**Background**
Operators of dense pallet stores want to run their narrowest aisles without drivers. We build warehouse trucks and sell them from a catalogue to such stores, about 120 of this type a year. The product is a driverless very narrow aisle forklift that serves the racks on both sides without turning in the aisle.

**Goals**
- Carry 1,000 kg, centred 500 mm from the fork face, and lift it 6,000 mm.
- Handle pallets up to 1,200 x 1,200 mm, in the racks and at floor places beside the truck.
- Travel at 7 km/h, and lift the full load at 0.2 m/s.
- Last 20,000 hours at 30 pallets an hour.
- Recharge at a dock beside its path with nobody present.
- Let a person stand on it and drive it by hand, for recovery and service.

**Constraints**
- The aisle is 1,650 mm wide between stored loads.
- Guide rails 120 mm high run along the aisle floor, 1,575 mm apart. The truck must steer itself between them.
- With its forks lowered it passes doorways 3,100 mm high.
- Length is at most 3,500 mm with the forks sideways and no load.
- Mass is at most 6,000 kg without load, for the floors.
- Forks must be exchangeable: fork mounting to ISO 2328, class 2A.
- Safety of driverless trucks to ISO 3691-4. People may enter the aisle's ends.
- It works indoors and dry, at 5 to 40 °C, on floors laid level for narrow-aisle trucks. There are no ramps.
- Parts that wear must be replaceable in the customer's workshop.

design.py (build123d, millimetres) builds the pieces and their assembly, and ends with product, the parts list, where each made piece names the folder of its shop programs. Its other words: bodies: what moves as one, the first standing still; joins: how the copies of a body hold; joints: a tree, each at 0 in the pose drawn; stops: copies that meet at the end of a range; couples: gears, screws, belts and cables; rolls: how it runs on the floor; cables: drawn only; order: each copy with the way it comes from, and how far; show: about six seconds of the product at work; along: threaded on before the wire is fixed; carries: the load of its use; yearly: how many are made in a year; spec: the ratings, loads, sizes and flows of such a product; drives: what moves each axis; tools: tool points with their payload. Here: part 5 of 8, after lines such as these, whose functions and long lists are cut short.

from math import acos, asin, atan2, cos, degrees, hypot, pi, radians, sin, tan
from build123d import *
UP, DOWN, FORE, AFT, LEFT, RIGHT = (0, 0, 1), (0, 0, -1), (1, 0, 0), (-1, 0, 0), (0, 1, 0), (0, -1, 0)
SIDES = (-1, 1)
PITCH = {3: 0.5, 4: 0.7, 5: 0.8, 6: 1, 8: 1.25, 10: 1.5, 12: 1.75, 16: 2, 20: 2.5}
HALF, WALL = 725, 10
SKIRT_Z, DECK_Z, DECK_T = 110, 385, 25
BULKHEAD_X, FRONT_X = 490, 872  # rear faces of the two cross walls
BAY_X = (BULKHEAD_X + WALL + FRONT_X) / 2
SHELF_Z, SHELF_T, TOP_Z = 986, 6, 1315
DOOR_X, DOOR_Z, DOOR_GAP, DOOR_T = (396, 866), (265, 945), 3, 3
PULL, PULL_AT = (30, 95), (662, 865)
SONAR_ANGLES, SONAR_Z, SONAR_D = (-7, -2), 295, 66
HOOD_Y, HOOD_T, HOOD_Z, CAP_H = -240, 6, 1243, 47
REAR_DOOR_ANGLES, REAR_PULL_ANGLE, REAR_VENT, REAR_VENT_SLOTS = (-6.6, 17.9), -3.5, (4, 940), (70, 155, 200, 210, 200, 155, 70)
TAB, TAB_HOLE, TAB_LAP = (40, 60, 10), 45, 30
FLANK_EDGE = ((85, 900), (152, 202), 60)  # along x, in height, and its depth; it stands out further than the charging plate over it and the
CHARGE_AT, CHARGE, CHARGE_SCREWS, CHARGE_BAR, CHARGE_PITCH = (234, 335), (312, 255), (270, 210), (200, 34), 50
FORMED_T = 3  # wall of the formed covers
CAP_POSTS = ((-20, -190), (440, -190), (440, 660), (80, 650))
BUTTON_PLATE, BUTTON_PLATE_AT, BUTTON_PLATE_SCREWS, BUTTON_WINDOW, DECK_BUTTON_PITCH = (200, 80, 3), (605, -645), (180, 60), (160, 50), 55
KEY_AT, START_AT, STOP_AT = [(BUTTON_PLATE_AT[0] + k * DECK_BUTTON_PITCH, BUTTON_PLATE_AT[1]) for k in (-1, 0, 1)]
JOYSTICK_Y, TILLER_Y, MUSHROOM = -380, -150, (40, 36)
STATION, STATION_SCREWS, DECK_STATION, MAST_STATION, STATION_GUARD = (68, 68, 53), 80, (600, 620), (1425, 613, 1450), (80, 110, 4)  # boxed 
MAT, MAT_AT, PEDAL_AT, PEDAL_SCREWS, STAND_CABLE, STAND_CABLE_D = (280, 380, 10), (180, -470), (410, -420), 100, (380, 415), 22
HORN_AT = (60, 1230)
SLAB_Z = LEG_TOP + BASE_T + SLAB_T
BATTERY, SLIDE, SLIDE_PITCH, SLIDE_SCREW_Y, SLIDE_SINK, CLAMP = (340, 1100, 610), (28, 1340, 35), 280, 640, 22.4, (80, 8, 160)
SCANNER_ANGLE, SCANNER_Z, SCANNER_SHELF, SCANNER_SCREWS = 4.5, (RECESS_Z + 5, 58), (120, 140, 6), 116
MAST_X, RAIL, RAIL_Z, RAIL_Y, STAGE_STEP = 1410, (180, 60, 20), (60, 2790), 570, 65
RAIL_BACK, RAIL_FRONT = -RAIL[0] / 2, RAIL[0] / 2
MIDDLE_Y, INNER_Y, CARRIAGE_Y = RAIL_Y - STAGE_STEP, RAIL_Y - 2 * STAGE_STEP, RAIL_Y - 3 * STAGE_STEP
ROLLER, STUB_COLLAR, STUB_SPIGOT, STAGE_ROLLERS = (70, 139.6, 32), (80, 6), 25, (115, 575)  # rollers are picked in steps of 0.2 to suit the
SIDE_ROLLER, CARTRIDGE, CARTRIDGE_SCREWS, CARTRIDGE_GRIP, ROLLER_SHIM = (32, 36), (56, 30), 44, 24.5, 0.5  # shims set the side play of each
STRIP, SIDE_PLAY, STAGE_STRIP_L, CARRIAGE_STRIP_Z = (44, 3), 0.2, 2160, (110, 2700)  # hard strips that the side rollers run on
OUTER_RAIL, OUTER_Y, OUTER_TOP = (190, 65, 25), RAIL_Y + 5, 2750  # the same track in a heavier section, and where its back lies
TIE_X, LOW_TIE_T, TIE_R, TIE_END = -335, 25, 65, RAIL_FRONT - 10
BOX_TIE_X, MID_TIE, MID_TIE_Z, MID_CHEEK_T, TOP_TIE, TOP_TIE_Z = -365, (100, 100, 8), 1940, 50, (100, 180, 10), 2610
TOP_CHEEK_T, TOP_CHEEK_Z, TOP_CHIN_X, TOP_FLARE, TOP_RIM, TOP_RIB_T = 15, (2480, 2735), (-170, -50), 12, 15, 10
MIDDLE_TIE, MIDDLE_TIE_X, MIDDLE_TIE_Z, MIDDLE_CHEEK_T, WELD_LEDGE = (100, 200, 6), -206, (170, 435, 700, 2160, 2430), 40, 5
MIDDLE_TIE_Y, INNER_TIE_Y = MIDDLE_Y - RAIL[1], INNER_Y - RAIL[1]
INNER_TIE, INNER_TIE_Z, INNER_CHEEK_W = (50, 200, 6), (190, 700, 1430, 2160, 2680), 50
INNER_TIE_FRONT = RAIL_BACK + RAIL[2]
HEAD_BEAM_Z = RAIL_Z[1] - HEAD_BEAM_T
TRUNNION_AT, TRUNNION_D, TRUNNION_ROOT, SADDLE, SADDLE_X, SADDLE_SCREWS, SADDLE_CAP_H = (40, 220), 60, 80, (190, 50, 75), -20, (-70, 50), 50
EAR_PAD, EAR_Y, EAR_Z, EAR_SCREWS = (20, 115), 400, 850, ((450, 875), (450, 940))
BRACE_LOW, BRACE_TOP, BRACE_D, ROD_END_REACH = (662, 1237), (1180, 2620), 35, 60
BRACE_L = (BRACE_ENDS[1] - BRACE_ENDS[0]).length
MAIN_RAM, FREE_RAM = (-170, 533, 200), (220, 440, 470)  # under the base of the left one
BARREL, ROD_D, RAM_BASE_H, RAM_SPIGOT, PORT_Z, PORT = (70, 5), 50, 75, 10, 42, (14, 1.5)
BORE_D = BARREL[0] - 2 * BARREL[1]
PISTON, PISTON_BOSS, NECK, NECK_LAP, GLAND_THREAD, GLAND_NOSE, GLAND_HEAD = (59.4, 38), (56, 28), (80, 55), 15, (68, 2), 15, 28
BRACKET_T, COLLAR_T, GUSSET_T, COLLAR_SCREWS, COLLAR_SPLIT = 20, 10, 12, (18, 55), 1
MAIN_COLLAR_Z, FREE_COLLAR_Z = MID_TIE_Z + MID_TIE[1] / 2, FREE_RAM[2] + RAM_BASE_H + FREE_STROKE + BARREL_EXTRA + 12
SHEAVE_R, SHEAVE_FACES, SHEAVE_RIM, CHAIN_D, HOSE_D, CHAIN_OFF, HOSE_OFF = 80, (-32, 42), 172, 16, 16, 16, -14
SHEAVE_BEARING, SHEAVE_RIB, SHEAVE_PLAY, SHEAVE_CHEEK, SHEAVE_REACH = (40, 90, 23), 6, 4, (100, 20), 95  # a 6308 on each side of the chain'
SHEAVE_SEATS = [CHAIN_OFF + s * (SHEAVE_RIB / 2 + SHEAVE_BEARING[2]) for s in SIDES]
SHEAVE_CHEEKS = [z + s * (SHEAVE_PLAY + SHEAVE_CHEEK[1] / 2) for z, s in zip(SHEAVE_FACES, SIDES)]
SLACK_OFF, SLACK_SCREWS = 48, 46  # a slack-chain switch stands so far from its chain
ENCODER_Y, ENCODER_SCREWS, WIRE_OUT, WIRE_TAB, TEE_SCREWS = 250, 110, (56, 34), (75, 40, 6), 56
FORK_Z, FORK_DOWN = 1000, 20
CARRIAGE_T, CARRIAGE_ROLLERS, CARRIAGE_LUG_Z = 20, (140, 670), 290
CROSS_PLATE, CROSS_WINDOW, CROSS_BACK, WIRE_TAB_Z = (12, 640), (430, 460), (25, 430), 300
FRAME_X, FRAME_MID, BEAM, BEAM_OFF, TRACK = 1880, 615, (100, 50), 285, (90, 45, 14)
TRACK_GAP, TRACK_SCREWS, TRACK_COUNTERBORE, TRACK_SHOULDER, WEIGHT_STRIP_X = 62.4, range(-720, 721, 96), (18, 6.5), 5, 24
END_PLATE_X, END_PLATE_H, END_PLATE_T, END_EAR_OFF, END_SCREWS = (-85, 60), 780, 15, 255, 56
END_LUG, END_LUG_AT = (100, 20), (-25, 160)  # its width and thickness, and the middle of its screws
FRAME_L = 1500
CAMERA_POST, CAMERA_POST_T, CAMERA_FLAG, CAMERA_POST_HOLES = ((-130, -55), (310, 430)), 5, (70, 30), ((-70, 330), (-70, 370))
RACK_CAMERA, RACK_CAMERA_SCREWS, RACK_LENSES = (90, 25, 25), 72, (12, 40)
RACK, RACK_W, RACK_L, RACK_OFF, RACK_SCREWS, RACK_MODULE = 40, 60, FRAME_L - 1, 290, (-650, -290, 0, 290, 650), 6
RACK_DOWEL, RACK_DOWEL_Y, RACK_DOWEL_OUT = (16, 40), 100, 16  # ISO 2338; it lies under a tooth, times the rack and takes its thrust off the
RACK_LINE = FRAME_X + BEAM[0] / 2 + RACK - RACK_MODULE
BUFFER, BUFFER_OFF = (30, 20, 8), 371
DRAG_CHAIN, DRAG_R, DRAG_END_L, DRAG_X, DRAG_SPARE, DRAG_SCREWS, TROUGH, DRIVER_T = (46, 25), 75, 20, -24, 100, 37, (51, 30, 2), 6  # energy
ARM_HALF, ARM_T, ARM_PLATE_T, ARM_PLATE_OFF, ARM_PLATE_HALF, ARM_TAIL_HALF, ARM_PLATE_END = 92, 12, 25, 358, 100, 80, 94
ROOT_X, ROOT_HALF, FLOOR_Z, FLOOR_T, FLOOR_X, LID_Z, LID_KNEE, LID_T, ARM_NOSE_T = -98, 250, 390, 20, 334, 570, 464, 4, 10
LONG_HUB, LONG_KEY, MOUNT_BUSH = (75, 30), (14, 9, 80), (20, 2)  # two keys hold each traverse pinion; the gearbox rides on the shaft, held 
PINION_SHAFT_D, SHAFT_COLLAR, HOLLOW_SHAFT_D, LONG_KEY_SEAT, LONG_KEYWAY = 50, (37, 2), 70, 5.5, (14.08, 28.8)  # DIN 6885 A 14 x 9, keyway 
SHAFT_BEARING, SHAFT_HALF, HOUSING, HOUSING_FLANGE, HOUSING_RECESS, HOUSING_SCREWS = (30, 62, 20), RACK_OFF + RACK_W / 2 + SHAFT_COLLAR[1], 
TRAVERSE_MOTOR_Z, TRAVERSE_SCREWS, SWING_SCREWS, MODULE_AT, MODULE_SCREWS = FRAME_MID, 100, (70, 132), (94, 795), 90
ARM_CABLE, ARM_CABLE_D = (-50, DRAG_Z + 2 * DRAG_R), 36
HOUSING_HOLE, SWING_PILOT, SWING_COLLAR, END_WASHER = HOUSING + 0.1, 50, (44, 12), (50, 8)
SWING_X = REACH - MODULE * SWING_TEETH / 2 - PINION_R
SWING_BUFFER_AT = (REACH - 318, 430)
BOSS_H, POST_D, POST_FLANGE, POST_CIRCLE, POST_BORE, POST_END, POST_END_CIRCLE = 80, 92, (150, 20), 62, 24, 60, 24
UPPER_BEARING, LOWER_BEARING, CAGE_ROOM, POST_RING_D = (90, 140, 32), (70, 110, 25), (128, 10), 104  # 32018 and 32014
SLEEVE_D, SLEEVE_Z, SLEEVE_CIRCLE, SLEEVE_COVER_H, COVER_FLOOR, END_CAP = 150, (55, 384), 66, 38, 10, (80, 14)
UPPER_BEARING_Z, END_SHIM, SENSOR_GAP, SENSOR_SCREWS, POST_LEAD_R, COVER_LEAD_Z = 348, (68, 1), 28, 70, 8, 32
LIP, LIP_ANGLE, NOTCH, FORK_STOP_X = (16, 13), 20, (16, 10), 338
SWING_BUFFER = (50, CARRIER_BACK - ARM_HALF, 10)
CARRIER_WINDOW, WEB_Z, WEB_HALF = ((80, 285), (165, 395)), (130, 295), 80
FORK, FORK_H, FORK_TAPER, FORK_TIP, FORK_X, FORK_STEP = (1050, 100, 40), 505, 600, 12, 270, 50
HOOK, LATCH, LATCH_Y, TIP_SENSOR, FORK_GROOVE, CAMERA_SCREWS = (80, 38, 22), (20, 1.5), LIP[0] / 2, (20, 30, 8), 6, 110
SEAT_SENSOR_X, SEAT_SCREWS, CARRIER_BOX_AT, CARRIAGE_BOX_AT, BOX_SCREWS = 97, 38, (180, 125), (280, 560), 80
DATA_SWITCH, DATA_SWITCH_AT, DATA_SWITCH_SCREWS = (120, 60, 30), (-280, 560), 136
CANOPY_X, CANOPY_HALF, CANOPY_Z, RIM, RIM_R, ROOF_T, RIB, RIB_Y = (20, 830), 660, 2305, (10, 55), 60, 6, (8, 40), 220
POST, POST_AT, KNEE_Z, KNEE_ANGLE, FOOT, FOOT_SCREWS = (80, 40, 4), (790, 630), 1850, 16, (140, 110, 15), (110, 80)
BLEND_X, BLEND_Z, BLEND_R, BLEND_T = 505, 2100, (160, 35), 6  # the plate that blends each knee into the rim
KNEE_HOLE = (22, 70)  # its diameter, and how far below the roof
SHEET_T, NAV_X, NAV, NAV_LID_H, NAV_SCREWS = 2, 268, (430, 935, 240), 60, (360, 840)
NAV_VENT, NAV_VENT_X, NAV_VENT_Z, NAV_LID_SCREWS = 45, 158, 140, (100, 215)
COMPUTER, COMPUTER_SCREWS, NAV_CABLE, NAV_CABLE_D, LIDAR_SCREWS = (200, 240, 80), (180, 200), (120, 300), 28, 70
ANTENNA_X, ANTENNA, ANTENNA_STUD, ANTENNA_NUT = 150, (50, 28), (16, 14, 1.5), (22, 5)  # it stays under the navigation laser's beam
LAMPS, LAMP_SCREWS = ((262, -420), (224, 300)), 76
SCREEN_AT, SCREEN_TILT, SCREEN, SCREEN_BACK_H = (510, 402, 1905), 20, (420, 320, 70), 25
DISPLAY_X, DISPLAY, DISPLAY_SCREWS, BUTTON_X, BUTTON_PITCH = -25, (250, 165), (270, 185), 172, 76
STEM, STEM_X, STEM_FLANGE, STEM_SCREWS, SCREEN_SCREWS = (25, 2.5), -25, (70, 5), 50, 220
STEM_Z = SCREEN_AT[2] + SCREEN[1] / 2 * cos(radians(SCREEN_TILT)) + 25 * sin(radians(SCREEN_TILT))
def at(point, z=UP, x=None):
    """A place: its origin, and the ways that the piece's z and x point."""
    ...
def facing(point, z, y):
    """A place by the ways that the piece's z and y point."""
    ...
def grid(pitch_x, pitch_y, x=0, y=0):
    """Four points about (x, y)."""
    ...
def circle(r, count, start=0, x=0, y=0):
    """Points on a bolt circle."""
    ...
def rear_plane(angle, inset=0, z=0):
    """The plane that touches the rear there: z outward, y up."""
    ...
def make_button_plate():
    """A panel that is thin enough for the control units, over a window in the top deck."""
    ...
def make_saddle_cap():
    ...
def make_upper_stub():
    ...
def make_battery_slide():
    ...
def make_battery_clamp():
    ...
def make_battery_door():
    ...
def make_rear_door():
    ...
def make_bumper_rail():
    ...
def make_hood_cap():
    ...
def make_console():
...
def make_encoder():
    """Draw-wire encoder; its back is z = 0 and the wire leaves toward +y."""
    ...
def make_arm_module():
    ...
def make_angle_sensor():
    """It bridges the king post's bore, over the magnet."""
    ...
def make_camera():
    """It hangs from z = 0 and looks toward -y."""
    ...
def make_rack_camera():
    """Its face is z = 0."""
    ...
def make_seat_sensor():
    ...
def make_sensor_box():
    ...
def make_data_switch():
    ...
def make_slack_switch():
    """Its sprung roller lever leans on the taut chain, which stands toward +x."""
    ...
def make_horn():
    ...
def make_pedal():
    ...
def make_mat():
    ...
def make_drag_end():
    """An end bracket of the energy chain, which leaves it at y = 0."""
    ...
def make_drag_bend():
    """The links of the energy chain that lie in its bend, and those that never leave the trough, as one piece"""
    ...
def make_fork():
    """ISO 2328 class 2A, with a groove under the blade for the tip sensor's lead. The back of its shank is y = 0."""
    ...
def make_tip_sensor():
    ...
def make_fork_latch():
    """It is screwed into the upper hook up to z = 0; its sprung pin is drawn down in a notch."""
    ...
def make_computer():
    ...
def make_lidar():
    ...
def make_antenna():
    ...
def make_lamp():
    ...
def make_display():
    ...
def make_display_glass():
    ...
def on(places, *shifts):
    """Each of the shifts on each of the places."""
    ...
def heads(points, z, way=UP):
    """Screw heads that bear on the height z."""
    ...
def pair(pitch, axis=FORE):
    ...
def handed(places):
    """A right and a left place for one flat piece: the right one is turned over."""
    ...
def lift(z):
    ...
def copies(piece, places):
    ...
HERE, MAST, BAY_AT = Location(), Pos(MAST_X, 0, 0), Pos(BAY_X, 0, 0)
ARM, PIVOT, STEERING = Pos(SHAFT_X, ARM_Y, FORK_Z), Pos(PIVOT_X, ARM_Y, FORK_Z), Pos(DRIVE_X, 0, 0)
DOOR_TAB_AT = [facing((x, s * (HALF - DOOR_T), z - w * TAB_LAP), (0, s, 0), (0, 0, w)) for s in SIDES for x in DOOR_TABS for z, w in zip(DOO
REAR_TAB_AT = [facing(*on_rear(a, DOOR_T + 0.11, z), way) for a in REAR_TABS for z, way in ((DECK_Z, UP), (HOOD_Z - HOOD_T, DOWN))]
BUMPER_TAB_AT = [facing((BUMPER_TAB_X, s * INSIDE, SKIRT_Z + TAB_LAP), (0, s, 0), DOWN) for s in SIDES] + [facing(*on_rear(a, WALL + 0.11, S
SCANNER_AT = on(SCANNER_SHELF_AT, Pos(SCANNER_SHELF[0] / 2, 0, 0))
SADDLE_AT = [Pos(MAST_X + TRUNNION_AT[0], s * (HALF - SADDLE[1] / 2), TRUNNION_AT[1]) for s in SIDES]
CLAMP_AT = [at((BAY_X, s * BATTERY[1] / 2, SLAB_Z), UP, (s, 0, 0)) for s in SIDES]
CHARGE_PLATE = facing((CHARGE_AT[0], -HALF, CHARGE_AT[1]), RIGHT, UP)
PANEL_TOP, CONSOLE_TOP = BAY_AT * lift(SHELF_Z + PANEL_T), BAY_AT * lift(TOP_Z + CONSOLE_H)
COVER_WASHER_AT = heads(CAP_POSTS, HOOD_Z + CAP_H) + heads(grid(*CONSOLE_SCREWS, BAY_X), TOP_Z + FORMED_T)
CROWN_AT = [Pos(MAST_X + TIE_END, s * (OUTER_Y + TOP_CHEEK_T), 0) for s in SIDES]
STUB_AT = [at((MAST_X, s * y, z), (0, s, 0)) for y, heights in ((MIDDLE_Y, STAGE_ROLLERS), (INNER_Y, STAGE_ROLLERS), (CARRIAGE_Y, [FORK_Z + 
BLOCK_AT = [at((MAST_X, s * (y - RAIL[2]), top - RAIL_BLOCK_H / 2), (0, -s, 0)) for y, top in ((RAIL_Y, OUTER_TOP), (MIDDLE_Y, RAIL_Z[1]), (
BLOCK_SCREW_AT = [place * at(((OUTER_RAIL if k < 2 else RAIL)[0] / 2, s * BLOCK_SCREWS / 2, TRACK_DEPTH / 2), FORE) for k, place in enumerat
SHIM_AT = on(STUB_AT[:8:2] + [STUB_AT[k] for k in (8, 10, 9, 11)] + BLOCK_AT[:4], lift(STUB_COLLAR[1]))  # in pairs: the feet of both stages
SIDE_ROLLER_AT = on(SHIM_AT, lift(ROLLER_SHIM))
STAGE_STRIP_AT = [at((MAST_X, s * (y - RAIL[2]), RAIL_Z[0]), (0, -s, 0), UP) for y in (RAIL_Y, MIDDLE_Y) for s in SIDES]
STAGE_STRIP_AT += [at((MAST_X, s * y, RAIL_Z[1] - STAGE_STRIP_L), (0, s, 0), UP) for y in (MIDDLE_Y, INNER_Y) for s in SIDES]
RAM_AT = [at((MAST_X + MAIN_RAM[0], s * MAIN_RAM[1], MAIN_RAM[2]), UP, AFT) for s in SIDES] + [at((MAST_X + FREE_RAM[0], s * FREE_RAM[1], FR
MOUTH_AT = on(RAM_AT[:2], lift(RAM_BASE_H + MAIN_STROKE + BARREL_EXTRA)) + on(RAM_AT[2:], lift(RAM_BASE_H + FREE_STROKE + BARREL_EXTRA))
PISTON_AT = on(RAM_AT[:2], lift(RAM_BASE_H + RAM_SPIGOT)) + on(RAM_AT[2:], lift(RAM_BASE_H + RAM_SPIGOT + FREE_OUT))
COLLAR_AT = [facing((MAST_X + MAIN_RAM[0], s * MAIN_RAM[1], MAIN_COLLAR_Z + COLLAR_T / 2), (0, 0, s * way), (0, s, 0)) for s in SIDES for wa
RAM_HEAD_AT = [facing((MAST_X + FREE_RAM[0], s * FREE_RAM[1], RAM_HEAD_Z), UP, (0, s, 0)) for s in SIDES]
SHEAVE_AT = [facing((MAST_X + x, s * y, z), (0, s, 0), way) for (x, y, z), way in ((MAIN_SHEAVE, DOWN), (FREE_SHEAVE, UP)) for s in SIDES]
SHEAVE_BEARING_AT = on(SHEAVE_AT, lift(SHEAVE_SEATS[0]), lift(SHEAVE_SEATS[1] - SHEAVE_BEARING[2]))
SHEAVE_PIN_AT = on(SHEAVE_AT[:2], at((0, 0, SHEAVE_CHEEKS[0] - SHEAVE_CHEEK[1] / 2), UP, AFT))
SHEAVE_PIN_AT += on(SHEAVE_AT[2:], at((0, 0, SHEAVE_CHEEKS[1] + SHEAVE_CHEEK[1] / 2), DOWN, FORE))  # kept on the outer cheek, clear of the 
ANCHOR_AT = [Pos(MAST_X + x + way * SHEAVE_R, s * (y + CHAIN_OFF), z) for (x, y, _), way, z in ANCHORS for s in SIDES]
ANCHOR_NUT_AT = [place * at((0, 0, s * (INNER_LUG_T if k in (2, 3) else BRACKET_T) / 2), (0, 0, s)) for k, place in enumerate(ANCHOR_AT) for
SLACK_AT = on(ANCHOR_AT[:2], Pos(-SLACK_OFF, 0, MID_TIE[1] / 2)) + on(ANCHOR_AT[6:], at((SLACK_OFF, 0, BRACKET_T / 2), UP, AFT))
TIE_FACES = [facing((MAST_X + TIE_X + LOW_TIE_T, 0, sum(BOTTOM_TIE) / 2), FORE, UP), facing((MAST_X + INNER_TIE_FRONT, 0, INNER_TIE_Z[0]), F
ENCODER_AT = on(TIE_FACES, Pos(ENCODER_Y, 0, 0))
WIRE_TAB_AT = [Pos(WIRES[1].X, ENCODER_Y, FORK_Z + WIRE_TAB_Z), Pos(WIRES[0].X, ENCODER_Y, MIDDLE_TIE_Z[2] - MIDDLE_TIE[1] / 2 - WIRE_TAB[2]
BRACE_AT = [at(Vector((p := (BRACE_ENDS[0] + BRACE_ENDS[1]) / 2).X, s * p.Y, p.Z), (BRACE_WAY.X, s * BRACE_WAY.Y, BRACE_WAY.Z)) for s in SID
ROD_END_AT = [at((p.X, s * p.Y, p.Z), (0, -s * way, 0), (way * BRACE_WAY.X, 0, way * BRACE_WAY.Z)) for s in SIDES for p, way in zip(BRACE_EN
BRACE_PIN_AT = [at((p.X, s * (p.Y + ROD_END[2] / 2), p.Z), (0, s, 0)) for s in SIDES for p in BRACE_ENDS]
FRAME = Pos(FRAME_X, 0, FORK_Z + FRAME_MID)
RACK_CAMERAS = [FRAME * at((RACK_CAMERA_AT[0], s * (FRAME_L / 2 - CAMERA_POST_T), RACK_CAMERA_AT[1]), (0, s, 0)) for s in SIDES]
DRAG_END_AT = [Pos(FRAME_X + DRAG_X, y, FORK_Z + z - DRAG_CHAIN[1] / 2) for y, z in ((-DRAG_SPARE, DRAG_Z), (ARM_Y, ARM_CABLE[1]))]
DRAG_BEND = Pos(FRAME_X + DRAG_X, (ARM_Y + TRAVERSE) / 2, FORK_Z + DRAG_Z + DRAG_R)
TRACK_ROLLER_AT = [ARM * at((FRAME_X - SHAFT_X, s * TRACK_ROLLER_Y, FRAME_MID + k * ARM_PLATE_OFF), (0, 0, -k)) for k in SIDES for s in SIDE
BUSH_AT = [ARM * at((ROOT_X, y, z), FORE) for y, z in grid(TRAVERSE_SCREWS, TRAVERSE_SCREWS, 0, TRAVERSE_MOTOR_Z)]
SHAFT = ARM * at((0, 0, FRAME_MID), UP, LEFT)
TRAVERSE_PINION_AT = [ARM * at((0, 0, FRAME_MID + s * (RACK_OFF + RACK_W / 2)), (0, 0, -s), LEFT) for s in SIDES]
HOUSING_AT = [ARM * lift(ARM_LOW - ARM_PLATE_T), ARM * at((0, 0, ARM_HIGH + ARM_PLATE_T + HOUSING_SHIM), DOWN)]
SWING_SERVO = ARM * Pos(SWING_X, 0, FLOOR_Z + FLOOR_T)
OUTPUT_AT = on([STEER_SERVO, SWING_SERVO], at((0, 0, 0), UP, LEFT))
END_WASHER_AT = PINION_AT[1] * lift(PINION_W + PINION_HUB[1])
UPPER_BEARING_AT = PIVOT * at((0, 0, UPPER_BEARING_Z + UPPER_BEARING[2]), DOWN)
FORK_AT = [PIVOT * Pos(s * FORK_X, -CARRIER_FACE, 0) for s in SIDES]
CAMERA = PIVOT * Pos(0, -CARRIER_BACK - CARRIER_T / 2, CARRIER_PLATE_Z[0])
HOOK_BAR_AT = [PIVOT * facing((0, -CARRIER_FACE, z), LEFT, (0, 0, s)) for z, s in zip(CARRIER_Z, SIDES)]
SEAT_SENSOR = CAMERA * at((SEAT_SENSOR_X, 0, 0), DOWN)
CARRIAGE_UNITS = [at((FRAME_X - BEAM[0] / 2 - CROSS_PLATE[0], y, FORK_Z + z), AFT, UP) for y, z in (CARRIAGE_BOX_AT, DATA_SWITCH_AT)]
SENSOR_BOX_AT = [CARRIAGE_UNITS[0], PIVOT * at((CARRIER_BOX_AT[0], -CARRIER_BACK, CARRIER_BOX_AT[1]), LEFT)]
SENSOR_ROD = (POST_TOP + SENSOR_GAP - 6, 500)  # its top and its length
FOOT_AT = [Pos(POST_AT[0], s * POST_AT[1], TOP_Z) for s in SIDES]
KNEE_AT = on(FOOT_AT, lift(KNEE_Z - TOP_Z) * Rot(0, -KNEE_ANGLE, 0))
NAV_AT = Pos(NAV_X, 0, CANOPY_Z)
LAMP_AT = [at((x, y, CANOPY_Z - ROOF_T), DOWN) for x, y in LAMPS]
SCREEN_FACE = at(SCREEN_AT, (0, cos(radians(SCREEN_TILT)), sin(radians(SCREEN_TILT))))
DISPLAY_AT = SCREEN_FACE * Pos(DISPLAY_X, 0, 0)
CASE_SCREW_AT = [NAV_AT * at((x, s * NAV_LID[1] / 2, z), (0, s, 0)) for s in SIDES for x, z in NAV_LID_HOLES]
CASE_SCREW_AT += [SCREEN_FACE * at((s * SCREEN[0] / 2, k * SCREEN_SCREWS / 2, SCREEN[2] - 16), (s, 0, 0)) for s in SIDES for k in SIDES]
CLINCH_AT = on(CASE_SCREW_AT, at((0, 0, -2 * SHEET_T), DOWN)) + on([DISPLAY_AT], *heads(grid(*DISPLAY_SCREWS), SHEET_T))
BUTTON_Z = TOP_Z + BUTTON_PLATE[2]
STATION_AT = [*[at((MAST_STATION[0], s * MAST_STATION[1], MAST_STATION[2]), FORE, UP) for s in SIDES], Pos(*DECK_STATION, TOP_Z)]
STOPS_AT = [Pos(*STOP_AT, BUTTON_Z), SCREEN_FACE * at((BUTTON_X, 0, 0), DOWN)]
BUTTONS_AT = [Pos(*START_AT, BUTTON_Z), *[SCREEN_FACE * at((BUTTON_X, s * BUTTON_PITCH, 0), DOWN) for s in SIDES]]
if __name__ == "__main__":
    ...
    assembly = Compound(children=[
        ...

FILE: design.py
        *copies(make_battery_slide(), [Pos(BAY_X + s * SLIDE_PITCH / 2, 0, SLAB_Z) for s in SIDES]),  # Battery slide
        *copies(make_countersunk_screw(10, 50), heads(grid(SLIDE_PITCH, 2 * SLIDE_SCREW_Y, BAY_X), SLAB_Z + SLIDE[2])),  # Slide screw
        BAY_AT * lift(SLAB_Z + SLIDE[2]) * make_battery(),  # Battery-1
        *copies(make_battery_clamp(), CLAMP_AT),  # Battery clamp
        *copies(make_cap_screw(10, 25), on(CLAMP_AT, *heads([(s * (CLAMP[2] - 50) / 2, 50) for s in SIDES], CLAMP[1]), at((0, CLAMP[1], 60), LEFT))),  # Clamp screw
        CHARGE_PLATE * make_charge_base(),  # Charging base-1
        CHARGE_PLATE * make_charge_block(),  # Charging block-1
        *copies(make_charge_bar(), [CHARGE_PLATE * Pos(0, (k - 1.5) * CHARGE_PITCH, 0) for k in range(4)]),  # Charging bar
        *copies(make_cap_screw(8, 45), on([CHARGE_PLATE], *heads(grid(*CHARGE_SCREWS), 36))),  # Charging screw
        *copies(make_scanner(), SCANNER_AT),  # Safety scanner
        *copies(make_cap_screw(6, 12), on(SCANNER_AT, *heads(pair(SCANNER_SCREWS, LEFT), -6, DOWN))),  # Scanner screw
        *copies(make_sonar(), [rear_plane(a, 0, SONAR_Z).location for a in SONAR_ANGLES]),  # Sonar
        at((FRONT_X + WALL, *HORN_AT), FORE) * make_horn(),  # Horn-1
        Pos(*MAT_AT, DECK_Z) * make_mat(),  # Presence mat-1
        Pos(*PEDAL_AT, DECK_Z) * make_pedal(),  # Foot switch-1
        *copies(make_cap_screw(6, 16), on([Pos(*PEDAL_AT, DECK_Z)], *heads(pair(PEDAL_SCREWS, LEFT), 4))),  # Foot switch screw
        at((STAND_CABLE[0], HOOD_Y, STAND_CABLE[1]), LEFT) * make_grommet(STAND_CABLE_D, HOOD_T),  # Stand grommet-1

        *copies(make_battery_door(), [Pos(0, s * (HALF - DOOR_T / 2), 0) for s in SIDES]),  # Battery door
        HERE * make_rear_door(),  # Rear door-1
        *copies(make_clip_in(PULL, DOOR_T), [at((PULL_AT[0], s * HALF, PULL_AT[1]), (0, s, 0)) for s in SIDES] + [rear_plane(REAR_PULL_ANGLE, 0, PULL_AT[1] + 35).location]),  # Door pull
        *copies(make_button_screw(6, 12), on(DOOR_TAB_AT, Pos(0, TAB_HOLE, DOOR_T)) + on(REAR_TAB_AT, Pos(0, TAB_HOLE, DOOR_T + 0.11))),  # Door screw
        HERE * make_bumper_rail(),  # Bumper rail-1
        *copies(make_button_screw(6, 20), on(BUMPER_TAB_AT[:2], Pos(0, TAB_HOLE, WALL)) + on(BUMPER_TAB_AT[2:], Pos(0, TAB_HOLE, WALL + 0.11))),  # Bumper screw
        HERE * make_safety_edge(),  # Safety edge-1
        *copies(make_flank_edge(), [facing((sum(FLANK_EDGE[0]) / 2, s * HALF, sum(FLANK_EDGE[1]) / 2), (0, s, 0), UP) for s in SIDES]),  # Flank edge
        *copies(make_post(10, 6, CAP_H - FORMED_T, 8), heads(CAP_POSTS, HOOD_Z)),  # Cap post
        lift(HOOD_Z) * make_hood_cap(),  # Hood cap-1
        BAY_AT * lift(TOP_Z) * make_console(),  # Console-1
        *copies(make_washer(6.4, 12, 1.6), COVER_WASHER_AT),  # Cover washer
        *copies(make_button_screw(6, 12), on(COVER_WASHER_AT, lift(1.6))),  # Cover screw
        CONSOLE_TOP * Pos(0, JOYSTICK_Y, 0) * make_joystick(),  # Joystick-1
        CONSOLE_TOP * Pos(0, TILLER_Y, 0) * make_tiller(),  # Steering knob-1
        *copies(make_button_screw(5, 12), [CONSOLE_TOP * at((s * 30, y, -FORMED_T), DOWN) for y in (JOYSTICK_Y, TILLER_Y) for s in SIDES]),  # Control screw
        Pos(*BUTTON_PLATE_AT, TOP_Z) * make_button_plate(),  # Button plate-1
        *copies(make_button_screw(5, 12), heads(grid(*BUTTON_PLATE_SCREWS, *BUTTON_PLATE_AT), BUTTON_Z)),  # Button plate screw
        *copies(make_button(*MUSHROOM), STOPS_AT),  # Stop button
        *copies(make_button(29, 18), BUTTONS_AT),  # Push button
        Pos(*KEY_AT, BUTTON_Z) * make_button(29, 30),  # Key switch-1
        *copies(nut(22, 28, 6), [place * at((0, 0, -t), DOWN) for place, t in zip([*STOPS_AT, *BUTTONS_AT, Pos(*KEY_AT, BUTTON_Z)], (BUTTON_PLATE[2], SHEET_T, BUTTON_PLATE[2], SHEET_T, SHEET_T, BUTTON_PLATE[2]))]),  # Button nut
        *copies(make_stop_station(), STATION_AT),  # Stop station
        *copies(button_head(*MUSHROOM), on(STATION_AT, lift(STATION[2]))),  # Stop station head
        *copies(make_cap_screw(4, 10), on(STATION_AT, *heads(pair(STATION_SCREWS), 4))),  # Station screw

        *copies(make_outer_rail(), [at((MAST_X, s * OUTER_Y, RAIL_Z[0]), UP, (-s, 0, 0)) for s in SIDES]),  # Outer rail
        MAST * make_bottom_tie(),  # Bottom tie-1
        MAST * make_low_tie(),  # Low tie-1
        MAST * at((BOX_TIE_X, 0, MID_TIE_Z), LEFT) * make_mid_tie(),  # Mid tie-1
        MAST * at((BOX_TIE_X, -TOP_TIE_HALF, TOP_TIE_Z), LEFT) * make_top_tie(),  # Top tie-1
        *copies(make_mid_cheek(), [Pos(MAST_X, s * (OUTER_Y + MID_CHEEK_T / 2), MID_TIE_Z) for s in SIDES]),  # Mid cheek
        *copies(make_top_web(), [place * Pos(0, -s * TOP_CHEEK_T / 2, 0) for place, s in zip(CROWN_AT, SIDES)]),  # Top web
        *copies(make_top_cheek(), [place * Rot(0, 0, -s * TOP_FLARE) * Pos(0, s * TOP_CHEEK_T / 2, 0) for place, s in zip(CROWN_AT, SIDES)]),  # Top cheek
        *copies(make_top_rib(), [at((MAST_X, s * (OUTER_Y + TOP_CHEEK_T), TOP_TIE_Z + k * (TOP_TIE[1] - TOP_RIB_T - 4 * TOP_TIE[2]) / 2), (0, 0, s)) for s, k in grid(2, 2)]),  # Top rib
        *copies(make_trunnion(), [at((MAST_X + TRUNNION_AT[0], s * TRUNNION_Y, TRUNNION_AT[1]), (0, s, 0)) for s in SIDES]),  # Trunnion
        *copies(make_upper_stub(), [at((BRACE_TOP[0], s * (OUTER_Y + TOP_CHEEK_T), BRACE_TOP[1]), (0, s, 0)) for s in SIDES]),  # Upper stub
        *copies(make_main_foot(), [at((MAST_X + MAIN_RAM[0], s * MAIN_RAM[1], MAIN_RAM[2] - BRACKET_T / 2), (0, 0, s)) for s in SIDES]),  # Main foot
        *copies(make_main_collar(), COLLAR_AT),  # Main collar
        *copies(make_hex_bolt(10, 25), [Pos(place.position) * lift(COLLAR_T / 2) for place in on(COLLAR_AT, *heads(COLLAR_HOLES, 0))]),  # Collar screw
        *copies(make_station_guard(), handed([Pos(MAST_STATION[0], s * OUTER_Y, MAST_STATION[2]) for s in SIDES])),  # Station guard
        *copies(make_outer_lug(), handed(ANCHOR_AT[:2])),  # Outer lug
        *copies(make_saddle_cap(), SADDLE_AT),  # Saddle cap
        *copies(make_hex_bolt(16, 75), on(SADDLE_AT, *heads([(x, 0) for x in SADDLE_SCREWS], SADDLE_CAP_H))),  # Saddle screw
        *copies(make_hex_bolt(16, 40), [at((MAST_X + TIE_X - EAR_PAD[0], s * y, z), AFT) for s in SIDES for y, z in EAR_SCREWS]),  # Ear bolt
        *copies(make_brace(), BRACE_AT),  # Brace
        *copies(make_rod_end(), ROD_END_AT),  # Rod end
        *copies(make_nut(24), on(BRACE_AT, *[at((0, 0, s * round(BRACE_L - 2 * ROD_END_REACH) / 2), (0, 0, s)) for s in SIDES])),  # Brace nut
        *copies(make_washer(13, 37, 3), BRACE_PIN_AT),  # Brace washer
        *copies(make_hex_bolt(12, 20), on(BRACE_PIN_AT, lift(3))),  # Brace bolt

        *copies(make_stage_rail(), [at((MAST_X, s * y, RAIL_Z[0]), UP, (-s, 0, 0)) for y in (MIDDLE_Y, INNER_Y) for s in SIDES]),  # Stage rail
        *copies(make_middle_tie(), [MAST * at((MIDDLE_TIE_X, 0, z), LEFT) for z in MIDDLE_TIE_Z]),  # Middle tie
        *copies(make_middle_cheek(), [Pos(MAST_X, s * (MIDDLE_TIE_Y + MIDDLE_CHEEK_T / 2), z) for z in MIDDLE_TIE_Z[:-1] for s in SIDES]),  # Middle cheek
        *copies(make_head_cheek(), [Pos(MAST_X, s * (MIDDLE_TIE_Y + MIDDLE_CHEEK_T / 2), MIDDLE_TIE_Z[-1]) for s in SIDES]),  # Head cheek
        MAST * lift(HEAD_BEAM_Z) * make_head_beam(),  # Head beam-1
        MAST * at((INNER_TIE_FRONT - INNER_TIE[0] / 2, 0, INNER_TIE_Z[0]), LEFT) * make_inner_foot_tie(),  # Inner foot tie-1
        *copies(make_inner_tie(), [MAST * at((INNER_TIE_FRONT - INNER_TIE[0] / 2, 0, z), LEFT) for z in INNER_TIE_Z[1:]]),  # Inner tie
        *copies(make_inner_cheek(), [Pos(MAST_X, s * (INNER_TIE_Y + INNER_CHEEK_W / 2), z) for z in INNER_TIE_Z for s in SIDES]),  # Inner cheek
        *copies(make_inner_lug(), on(handed(ANCHOR_AT[2:4]), Rot(0, 180, 0))),  # Inner lug
        *copies(make_free_foot(), [at((MAST_X + FREE_RAM[0], s * FREE_RAM[1], FREE_RAM[2] - BRACKET_T / 2), (0, 0, s)) for s in SIDES]),  # Free foot
        *copies(make_gusset(), [facing((MAST_X + RAIL_FRONT, s * (CARRIAGE_Y + 17), z), RIGHT, UP) for z in (FREE_RAM[2] - BRACKET_T, FREE_COLLAR_Z - BRACKET_T / 2) for s in SIDES]),  # Gusset
        *copies(make_free_collar(), [at((MAST_X + FREE_RAM[0], s * FREE_RAM[1], FREE_COLLAR_Z), (0, 0, s)) for s in SIDES]),  # Free collar
        *copies(make_roller_stub(), STUB_AT),  # Roller stub
        *copies(make_tyre(*ROLLER, 3), on(STUB_AT, lift(STUB_COLLAR[1] + ROLLER[2] / 2))),  # Mast roller

        *copies(make_roller_block(), BLOCK_AT[:4]),  # Roller block
        *copies(make_stop_block(), BLOCK_AT[4:]),  # Stop block
        *copies(make_cap_screw(12, 40), BLOCK_SCREW_AT),  # Block screw
        *copies(make_roller_shim(), SHIM_AT),  # Roller shim
        *copies(make_side_roller(), SIDE_ROLLER_AT),  # Side roller
        *copies(make_cap_screw(4, 30), on(SIDE_ROLLER_AT, *heads(CARTRIDGE_HOLES, CARTRIDGE_GRIP))),  # Side roller screw
        *copies(make_stage_strip(), STAGE_STRIP_AT),  # Stage strip
        *copies(make_carriage_strip(), [at((MAST_X, s * (INNER_Y - RAIL[2]), CARRIAGE_STRIP_Z[0]), (0, -s, 0), UP) for s in SIDES]),  # Carriage strip

        *copies(make_ram_base(), RAM_AT),  # Ram base
        *copies(make_main_cylinder_barrel(), on(RAM_AT[:2], lift(RAM_BASE_H))),  # Main cylinder barrel
        *copies(make_free_cylinder_barrel(), on(RAM_AT[2:], lift(RAM_BASE_H))),  # Free cylinder barrel
        *copies(make_ram_neck(), MOUTH_AT),  # Ram neck
        *copies(make_gland(), MOUTH_AT),  # Gland
        *copies(make_washer(ROD_D, WIPER[0] + WIPER_SQUEEZE, WIPER[1]), on(MOUTH_AT, lift(GLAND_TOP - WIPER[1]))),  # Wiper
        *copies(make_piston(), PISTON_AT),  # Piston
        *copies(make_piston_seal(), on(PISTON_AT, lift(5))),  # Piston seal
        *copies(make_washer(GUIDE_BAND[0], BORE_D - 0.06, GUIDE_BAND[1]), on(PISTON_AT, lift(GUIDE_BAND_Z))),  # Guide band
        *copies(make_main_cylinder_rod(), on(PISTON_AT[:2], lift(PISTON[1] + PISTON_BOSS[1]))),  # Main cylinder rod
        *copies(make_free_cylinder_rod(), on(PISTON_AT[2:], lift(PISTON[1] + PISTON_BOSS[1]))),  # Free cylinder rod
        *copies(make_cap_screw(12, 35), on(RAM_AT, at((0, 0, -BRACKET_T), DOWN))),  # Ram screw
        *copies(make_cap_screw(12, 70), on(RAM_AT[:2], lift(RAIL_Z[1] - MAIN_RAM[2]))),  # Beam screw
        *copies(make_ram_head(), RAM_HEAD_AT),  # Ram head
        *copies(make_countersunk_screw(12, 40), on(RAM_HEAD_AT, lift(BRACKET_T))),  # Head screw
        *copies(make_chain_guard(), on(RAM_HEAD_AT, lift(BRACKET_T + SHEAVE_REACH))),  # Chain guard
        *copies(make_sheave_cheek(), on(SHEAVE_AT, *map(lift, SHEAVE_CHEEKS))),  # Sheave cheek
        *copies(make_hose_sheave(), SHEAVE_AT[::2]),  # Hose sheave
        *copies(make_sheave(), SHEAVE_AT[1::2]),  # Sheave
        *copies(make_inner_ring(*SHEAVE_BEARING), SHEAVE_BEARING_AT),  # Sheave bearing inner
        *copies(make_outer_ring(*SHEAVE_BEARING), SHEAVE_BEARING_AT),  # Sheave bearing outer
        *copies(make_sheave_spacer(), on(SHEAVE_AT, lift(SHEAVE_SEATS[1]))),  # Sheave spacer
        *copies(make_long_spacer(), on(SHEAVE_AT, at((0, 0, SHEAVE_SEATS[0]), DOWN))),  # Long spacer
        *copies(make_sheave_sleeve(), on(SHEAVE_AT, lift(CHAIN_OFF - SHEAVE_RIB / 2))),  # Sheave sleeve
        *copies(make_sheave_pin(), SHEAVE_PIN_AT),  # Sheave pin
        *copies(make_chain_anchor(), ANCHOR_AT),  # Chain anchor
        *copies(make_nut(16), ANCHOR_NUT_AT),  # Anchor nut
        *copies(make_slack_switch(), SLACK_AT),  # Slack switch
        *copies(make_cap_screw(5, 16), on(SLACK_AT, *heads(pair(SLACK_SCREWS, LEFT), 5))),  # Slack switch screw
        *copies(make_tee(), TIE_FACES),  # Hose tee
        *copies(make_cap_screw(6, 50), on(TIE_FACES, *heads(pair(TEE_SCREWS), 40))),  # Tee screw
        *copies(make_encoder(), ENCODER_AT),  # Height encoder
        *copies(make_cap_screw(6, 16), on(ENCODER_AT, *heads(pair(ENCODER_SCREWS), 6))),  # Encoder screw

        *copies(make_carriage_plate(), [Pos(MAST_X, s * (CARRIAGE_Y - CARRIAGE_T / 2), FORK_Z) for s in SIDES]),  # Carriage plate
        Pos(MAST_X + CROSS_BACK[0], 0, FORK_Z + CROSS_BACK[1]) * make_carriage_back(),  # Carriage back-1
        FRAME * Pos(-BEAM[0] / 2 - CROSS_PLATE[0], 0, 0) * make_carriage_front(),  # Carriage front-1
        *copies(make_wire_tab(), WIRE_TAB_AT),  # Wire tab
        *copies(make_carriage_lug(), handed(ANCHOR_AT[6:])),  # Carriage lug
        *copies(make_traverse_beam(), [FRAME * facing((0, 0, s * BEAM_OFF), (0, 0, -s), LEFT) for s in SIDES]),  # Traverse beam
        *copies(make_traverse_track(), [FRAME * facing((0, 0, s * (BEAM_OFF + BEAM[1] / 2)), LEFT, (0, 0, s)) for s in SIDES]),  # Traverse track
        *copies(make_low_screw(10, 25), [FRAME * at((0, y, s * (BEAM_OFF + BEAM[1] / 2 + TRACK[2] - TRACK_COUNTERBORE[1])), (0, 0, s)) for s in SIDES for y in TRACK_SCREWS]),  # Track screw
        FRAME * at((WEIGHT_STRIP_X, -FRAME_L / 2, BEAM[1] / 2 - BEAM_OFF), UP, LEFT) * make_weight_strip(),  # Weight strip-1
        *copies(make_rack(), [FRAME * Pos(RACK_LINE - FRAME_X, 0, s * RACK_OFF) for s in SIDES]),  # Rack
        *copies(make_dowel(*RACK_DOWEL), [FRAME * at((BEAM[0] / 2 + RACK_DOWEL_OUT, RACK_DOWEL_Y, s * RACK_OFF), AFT) for s in SIDES]),  # Rack dowel
        *copies(make_cap_screw(10, 110), [FRAME * at((-BEAM[0] / 2, y, s * RACK_OFF), AFT) for s in SIDES for y in RACK_SCREWS]),  # Rack screw
        FRAME * Pos(0, -(FRAME_L + END_PLATE_T) / 2, 0) * make_end_plate(),  # End plate-1
        FRAME * Pos(0, (FRAME_L + END_PLATE_T) / 2, 0) * make_left_end_plate(),  # Left end plate-1
        *copies(make_end_lug(), [FRAME * facing((0, s * (FRAME_L - END_LUG[1]) / 2, 0), RIGHT, UP) for s in SIDES]),  # End lug
        *copies(make_countersunk_screw(12, 35), [FRAME * at((x, s * (FRAME_L / 2 + END_PLATE_T), z), (0, s, 0)) for s in SIDES for x, z in END_HOLES]),  # End screw
        *copies(make_buffer(*BUFFER), [FRAME * at((0, s * FRAME_L / 2, k * BUFFER_OFF), (0, -s, 0)) for s, k in grid(2, 2)]),  # Buffer
        *copies(make_camera_post(), [FRAME * facing((0, s * (FRAME_L - CAMERA_POST_T) / 2, 0), RIGHT, UP) for s in SIDES]),  # Camera post
        *copies(make_cap_screw(6, 16), [FRAME * at((x, s * (FRAME_L / 2 - CAMERA_POST_T), z), (0, -s, 0)) for s in SIDES for x, z in CAMERA_POST_HOLES]),  # Bracket screw
        *copies(make_rack_camera(), RACK_CAMERAS),  # Rack camera
        *copies(make_button_screw(4, 10), on(RACK_CAMERAS, *heads(pair(RACK_CAMERA_SCREWS), CAMERA_POST_T))),  # Flag screw
        DRAG_END_AT[0] * lift(-TROUGH[2]) * make_chain_trough(),  # Chain trough-1
        DRAG_END_AT[1] * make_chain_driver(),  # Chain driver-1
        *copies(make_drag_end(), DRAG_END_AT),  # Energy chain end
        DRAG_BEND * make_drag_bend(),  # Energy chain bend-1
        *copies(make_cap_screw(4, 35), on(DRAG_END_AT, *heads([(x, -DRAG_END_L / 2) for x, _ in pair(DRAG_SCREWS)], DRAG_CHAIN[1]))),  # Energy chain screw
        *copies(make_sensor_box(), SENSOR_BOX_AT),  # Sensor box
        *copies(make_cap_screw(4, 12), on(SENSOR_BOX_AT, *heads(pair(BOX_SCREWS), 4)) + on([SEAT_SENSOR], *heads(pair(SEAT_SCREWS), 4))),  # Ear screw
        CARRIAGE_UNITS[1] * make_data_switch(),  # Ethernet switch-1
        *copies(make_cap_screw(4, 12), on(CARRIAGE_UNITS[1:], *heads(pair(DATA_SWITCH_SCREWS), 4))),  # Ear screw

        *copies(make_arm_side(), [ARM * Pos(0, s * (ARM_HALF - ARM_T / 2), 0) for s in SIDES]),  # Arm side
        ARM * make_arm_root(),  # Arm root-1
        ARM * at((ROOT_X, *ARM_CABLE), FORE) * make_grommet(ARM_CABLE_D, ARM_PLATE_T),  # Arm grommet-1
        *copies(make_arm_plate(), on([ARM], lift(ARM_LOW - ARM_PLATE_T), lift(ARM_HIGH))),  # Arm plate
        ARM * at((ARM_PLATE_END, 0, ARM_LOW), (-BELLY.Z, 0, BELLY.X), BELLY) * make_arm_belly(),  # Arm belly-1
        ARM * lift(FLOOR_Z) * make_arm_floor(),  # Arm floor-1
        ARM * make_arm_web(),  # Arm web-1
        PIVOT * make_arm_nose(),  # Arm nose-1
        PIVOT * lift(FLOOR_Z) * make_pivot_boss(),  # Pivot boss-1
        ARM * make_arm_lid(),  # Arm lid-1
        *copies(make_button_screw(5, 12), [ARM * at(point + out * LID_T, out) for point, out in LID_HOLES]),  # Lid screw
        *copies(make_track_roller(), TRACK_ROLLER_AT),  # Track roller
        *copies(make_nut(24), on(TRACK_ROLLER_AT, at((0, 0, -ARM_PLATE_T), DOWN))),  # Roller nut
        *copies(make_buffer(*SWING_BUFFER), [ARM * at((SWING_BUFFER_AT[0], s * ARM_HALF, SWING_BUFFER_AT[1]), (0, s, 0)) for s in SIDES]),  # Swing buffer
        SHAFT * make_pinion_shaft(),  # Pinion shaft-1
        *copies(make_traverse_pinion(), TRAVERSE_PINION_AT),  # Traverse pinion
        *copies(make_key(LONG_KEY, PINION_SHAFT_D, LONG_KEY_SEAT), [SHAFT * at((0, 0, k * LONG_KEY_Z), UP, (s, 0, 0)) for k, s in grid(2, 2)] + [SHAFT]),  # Long key
        *copies(make_set_screw(8, 10), on(TRAVERSE_PINION_AT, at((LONG_KEY_SEAT - PINION_SHAFT_D / 2 - LONG_KEY[1] - 10, 0, RACK_W + LONG_HUB[1] / 2), AFT))),  # Key set screw
        HOUSING_AT[0] * make_bearing_housing(),  # Bearing housing-1
        HOUSING_AT[1] * make_floating_housing(),  # Floating housing-1
        HOUSING_AT[1] * make_housing_shim(),  # Housing shim-1
        *copies(make_inner_ring(*SHAFT_BEARING), on([SHAFT], lift(-SHAFT_HALF - SHAFT_BEARING[2]), lift(SHAFT_HALF))),  # Shaft bearing inner
        *copies(make_outer_ring(*SHAFT_BEARING), on([SHAFT], lift(-SHAFT_HALF - SHAFT_BEARING[2]), lift(SHAFT_HALF))),  # Shaft bearing outer
        *copies(make_cap_screw(8, 30), on(HOUSING_AT, *heads(grid(HOUSING_SCREWS, HOUSING_SCREWS), -HOUSING_FLANGE[1], DOWN))),  # Housing screw
        ARM * lift(TRAVERSE_MOTOR_Z) * make_traverse_gearmotor(),  # Traverse servo-1
        SHAFT * make_hollow_shaft(),  # Traverse output-1
        *copies(make_mount_bush(), BUSH_AT),  # Mount bush
        *copies(make_cap_screw(8, 45), on(BUSH_AT, at((0, 0, -MOUNT_BUSH[1]), DOWN))),  # Traverse screw
        SWING_SERVO * make_swing_gearmotor(),  # Swing servo-1
        OUTPUT_AT[1] * make_swing_output(),  # Swing output-1
        ARM * Pos(SWING_X, 0, SLEEVE_Z[1]) * make_pinion_spacer(),  # Pinion spacer-1
        END_WASHER_AT * make_end_washer(),  # End washer-1
        END_WASHER_AT * lift(END_WASHER[1]) * make_hex_bolt(12, 30),  # Shaft end screw-1
        *copies(make_cap_screw(8, 30), on([SWING_SERVO], *heads(grid(*SWING_SCREWS), 12))),  # Swing screw
        ARM * facing((MODULE_AT[0], ARM_IN, MODULE_AT[1]), RIGHT, UP) * make_arm_module(),  # Head module-1
        *copies(make_button_screw(6, 20), [ARM * at((MODULE_AT[0] + s * MODULE_SCREWS / 2, ARM_HALF, MODULE_AT[1]), LEFT) for s in SIDES]),  # Module screw
        PIVOT * make_king_post(),  # King post-1
        *copies(make_cap_screw(12, 45), on([PIVOT], *heads(circle(POST_CIRCLE, 8, 22.5), POST_TOP))),  # Post screw
        PIVOT * lift(UPPER_BEARING_Z + UPPER_BEARING[2]) * make_post_ring(),  # Post ring-1
        UPPER_BEARING_AT * make_cone(*UPPER_BEARING),  # Upper bearing inner-1
        UPPER_BEARING_AT * make_cup(*UPPER_BEARING[1:]),  # Upper bearing outer-1
        PIVOT * lift(POST_END) * make_cone(*LOWER_BEARING),  # Lower bearing inner-1
        PIVOT * lift(POST_END) * make_cup(*LOWER_BEARING[1:]),  # Lower bearing outer-1
        PIVOT * lift(POST_END) * make_end_shim(),  # End shim-1
        PIVOT * lift(POST_END) * make_end_cap(),  # End cap-1
        *copies(make_cap_screw(10, 35), on([PIVOT], *heads(circle(POST_END_CIRCLE, 4, 45), POST_END - END_CAP[1], DOWN))),  # End cap screw
        PIVOT * lift(POST_TOP) * make_angle_sensor(),  # Angle sensor-1
        *copies(make_cap_screw(5, 40), on([PIVOT], *heads(pair(SENSOR_SCREWS, LEFT), POST_TOP + SENSOR_GAP + 6))),  # Sensor screw

        PIVOT * make_swing_sleeve(),  # Swing sleeve-1
        PIVOT * lift(SLEEVE_Z[0]) * make_sleeve_cover(),  # Sleeve cover-1
        *copies(make_cap_screw(6, 50), on([PIVOT], *heads(circle(SLEEVE_CIRCLE, 4, 45), SLEEVE_Z[0] - SLEEVE_COVER_H, DOWN))),  # Sleeve screw
        PIVOT * lift(SENSOR_ROD[0]) * make_round(8, -SENSOR_ROD[1]),  # Sensor rod-1
        PIVOT * at((0, 0, SLEEVE_Z[0] - SLEEVE_COVER_H), DOWN) * make_nut(8),  # Sensor nut-1
        PIVOT * lift(SENSOR_ROD[0]) * make_round(8, 3),  # Sensor magnet-1
        *copies(make_carrier_web(), on([PIVOT], *map(lift, WEB_Z))),  # Carrier web
        PIVOT * make_carrier_plate(),  # Carrier plate-1
        *copies(make_hook_bar(), HOOK_BAR_AT),  # Hook bar
        *copies(make_fork(), FORK_AT),  # Fork
        *copies(make_tip_sensor(), FORK_AT),  # Tip sensor
        *copies(make_fork_latch(), on(FORK_AT, Pos(0, LATCH_Y, FORK_H))),  # Fork latch

        *copies(make_cap_screw(8, 12), on(HOOK_BAR_AT, *[at((s * FORK_STOP_X, 0, LIP[0] / 2), LEFT) for s in SIDES])),  # Fork stop screw
        SEAT_SENSOR * make_seat_sensor(),  # Pallet sensor-1
        CAMERA * make_camera(),  # Pallet camera-1
        *copies(make_cap_screw(6, 25), on([CAMERA], *heads(pair(CAMERA_SCREWS), -16, DOWN))),  # Camera screw

        *copies(make_canopy_rim(), [at((0, 0, CANOPY_Z - RIM[1] / 2), (0, 0, s)) for s in SIDES]),  # Canopy rim
        lift(CANOPY_Z) * make_roof(),  # Roof-1
        *copies(make_canopy_rib(), [Pos(0, s * RIB_Y, CANOPY_Z - ROOF_T) for s in SIDES]),  # Canopy rib
        *copies(make_canopy_knee(), KNEE_AT),  # Canopy knee
        *copies(make_canopy_blend(), [facing((0, s * (POST_AT[1] + (POST[1] + BLEND_T) / 2), 0), RIGHT, UP) for s in SIDES]),  # Canopy blend
        *copies(make_grommet(KNEE_HOLE[0], POST[2]), on(KNEE_AT, at((-POST[0] / 2, 0, KNEE_L - KNEE_HOLE[1]), FORE))),  # Knee grommet
        *copies(make_canopy_post(), on(FOOT_AT, lift(FOOT[2]))),  # Canopy post
        *copies(make_canopy_foot(), FOOT_AT),  # Canopy foot
        *copies(make_cap_screw(10, 25), on(FOOT_AT, *heads(grid(*FOOT_SCREWS), FOOT[2]))),  # Foot screw
        NAV_AT * make_navigation_box(),  # Navigation box-1
        *copies(make_button_screw(6, 8), on([NAV_AT], *heads(grid(*NAV_SCREWS), SHEET_T))),  # Box screw
        NAV_AT * at((0, 0, NAV_TOP), DOWN) * make_navigation_lid(),  # Navigation lid-1
        *copies(make_clip_in((NAV_VENT, NAV_VENT), SHEET_T), [NAV_AT * at((k * NAV_VENT_X, s * NAV[1] / 2, NAV_VENT_Z), (0, s, 0)) for s in SIDES for k in SIDES]),  # Box vent
        *copies(make_button_screw(4, 8), CASE_SCREW_AT),  # Case screw
        *copies(make_clinch_nut(), CLINCH_AT),  # Clinch nut
        *copies(make_grommet(NAV_CABLE_D, ROOF_T + SHEET_T), [NAV_AT * Pos(NAV_CABLE[0], s * NAV_CABLE[1], -ROOF_T) for s in SIDES]),  # Roof grommet
        NAV_AT * lift(SHEET_T) * make_computer(),  # Vehicle computer-1
        *copies(make_cap_screw(5, 10), on([NAV_AT], *heads(grid(*COMPUTER_SCREWS), SHEET_T + 3))),  # Computer screw
        NAV_AT * lift(NAV_TOP) * make_lidar(),  # Navigation laser-1
        *copies(make_button_screw(5, 12), on([NAV_AT], *heads(pair(LIDAR_SCREWS), NAV_TOP - SHEET_T, DOWN))),  # Laser screw
        NAV_AT * Pos(ANTENNA_X, 0, NAV_TOP) * make_antenna(),  # Antenna-1
        NAV_AT * at((ANTENNA_X, 0, NAV_TOP - SHEET_T), DOWN) * nut(ANTENNA_STUD[0], *ANTENNA_NUT),  # Antenna nut-1
        LAMP_AT[0] * make_lamp(),  # Green lamp-1
        LAMP_AT[1] * make_lamp(),  # Red lamp-1
        *copies(make_button_screw(4, 10), on(LAMP_AT, *heads(pair(LAMP_SCREWS), 6))),  # Lamp screw
        SCREEN_FACE * make_screen_case(),  # Screen case-1
        SCREEN_FACE * at((0, 0, SCREEN[2]), DOWN) * make_screen_back(),  # Screen back-1
        at((*STEM_AT, STEM_Z), UP, LEFT) * make_screen_stem(),  # Screen stem-1
        Pos(*STEM_AT, STEM_Z + STEM_L) * make_stem_flange(),  # Stem flange-1
        *copies(make_cap_screw(5, 10), heads(circle(STEM_SCREWS / 2, 3, 0, *STEM_AT), STEM_Z + STEM_L, DOWN)),  # Stem screw
        DISPLAY_AT * make_display(),  # Touchscreen-1
        DISPLAY_AT * make_display_glass(),  # Touchscreen glass-1
        *copies(make_button_screw(4, 10), on([DISPLAY_AT], *heads(grid(*DISPLAY_SCREWS), -6, DOWN))),  # Display screw
    ])


# Pieces

S235, S355, C45, CRMO, DC01, WEAR = "mild steel S235", "structural steel S355", "steel C45", "alloy steel 42CrMo4", "steel DC01", "wear steel 450 HB"
ORANGE, BLACK, BLACKENED, ZINC, BRIGHT = "#e8920a paint", "#17171a paint", "blackened steel", "zinc steel", "steel"
DARK, GREY, TAN, ALLOY = "#151517 plastic", "dark grey paint", "#a8872e plastic", "aluminium"
COUNT = {}


def made(name, count, material, finish, **more):
    COUNT[name] = count
    return name, {"folder": name.lower().replace(" ", "_"), "material": material, "finish": finish, **more}


def bought(name, count, what, finish=None, grams=None, material="steel", **more):
    COUNT[name] = count
    return name, {"bought": what, **({"finish": finish} if finish else {}), **({"grams": grams, "material": material} if grams else {}), **more}


def thread(d, start, way, length, male=False, pitch=None):
    return {"male": male, "d": d, "pitch": pitch or PITCH[d], "from": list(start), "to": list(Vector(start) + Vector(way) * length)}


def tapped(d, depth, way, points):
    return [thread(d, p, way, depth) for p in points]


def c(name, *numbers):
    """The copies of a piece with these numbers, or all of them."""
    return [f"{name}-{k}" for k in numbers or range(1, COUNT[name] + 1)]


def every(*names):
    return [copy for name in names for copy in c(name)]


def run(first, last):
    return range(first, last + 1)


CASTOR = "sprung swivel castor 178 x 73, polyurethane, 900 kg"
GUIDE = "side guide roller 88 x 50, polyurethane, with ball bearings"
SLEWING = "sealed ball slewing ring bearing 180 x 330"
GEARBOX = "upright helical-bevel wheel gearbox 20:1 for the 5 kW traction motor"
STEERING_SERVO = "servo motor 48 V 600 W with safety-rated multi-turn absolute encoder and planetary gearbox 80:1"
TRAVERSE_SERVO = "servo motor 48 V 1000 W with brake, multi-turn encoder and hollow-shaft bevel gearbox 60:1"
SWING_DRIVE = "servo motor 48 V 750 W with brake, encoder and right-angle planetary gearbox 180:1"
CHARGING = "charging contact plate, two power and two pilot poles, 48 V 100 A"
STOP_STATION = "emergency stop button in a sealed box 68 x 68 x 53, two contacts"
DISPLAY_UNIT = "touchscreen 12 inch, 24 V 15 W"
WHEEL_BEARINGS, SHAFT_BEARINGS = "ball bearing 6405-2RS, 25 x 80 x 21, static 19 kN", "spherical roller bearing 22206, 30 x 62 x 20, greased"
SHEAVE_BEARINGS = "ball bearing 6308-2RS, 40 x 90 x 23, static 24 kN"
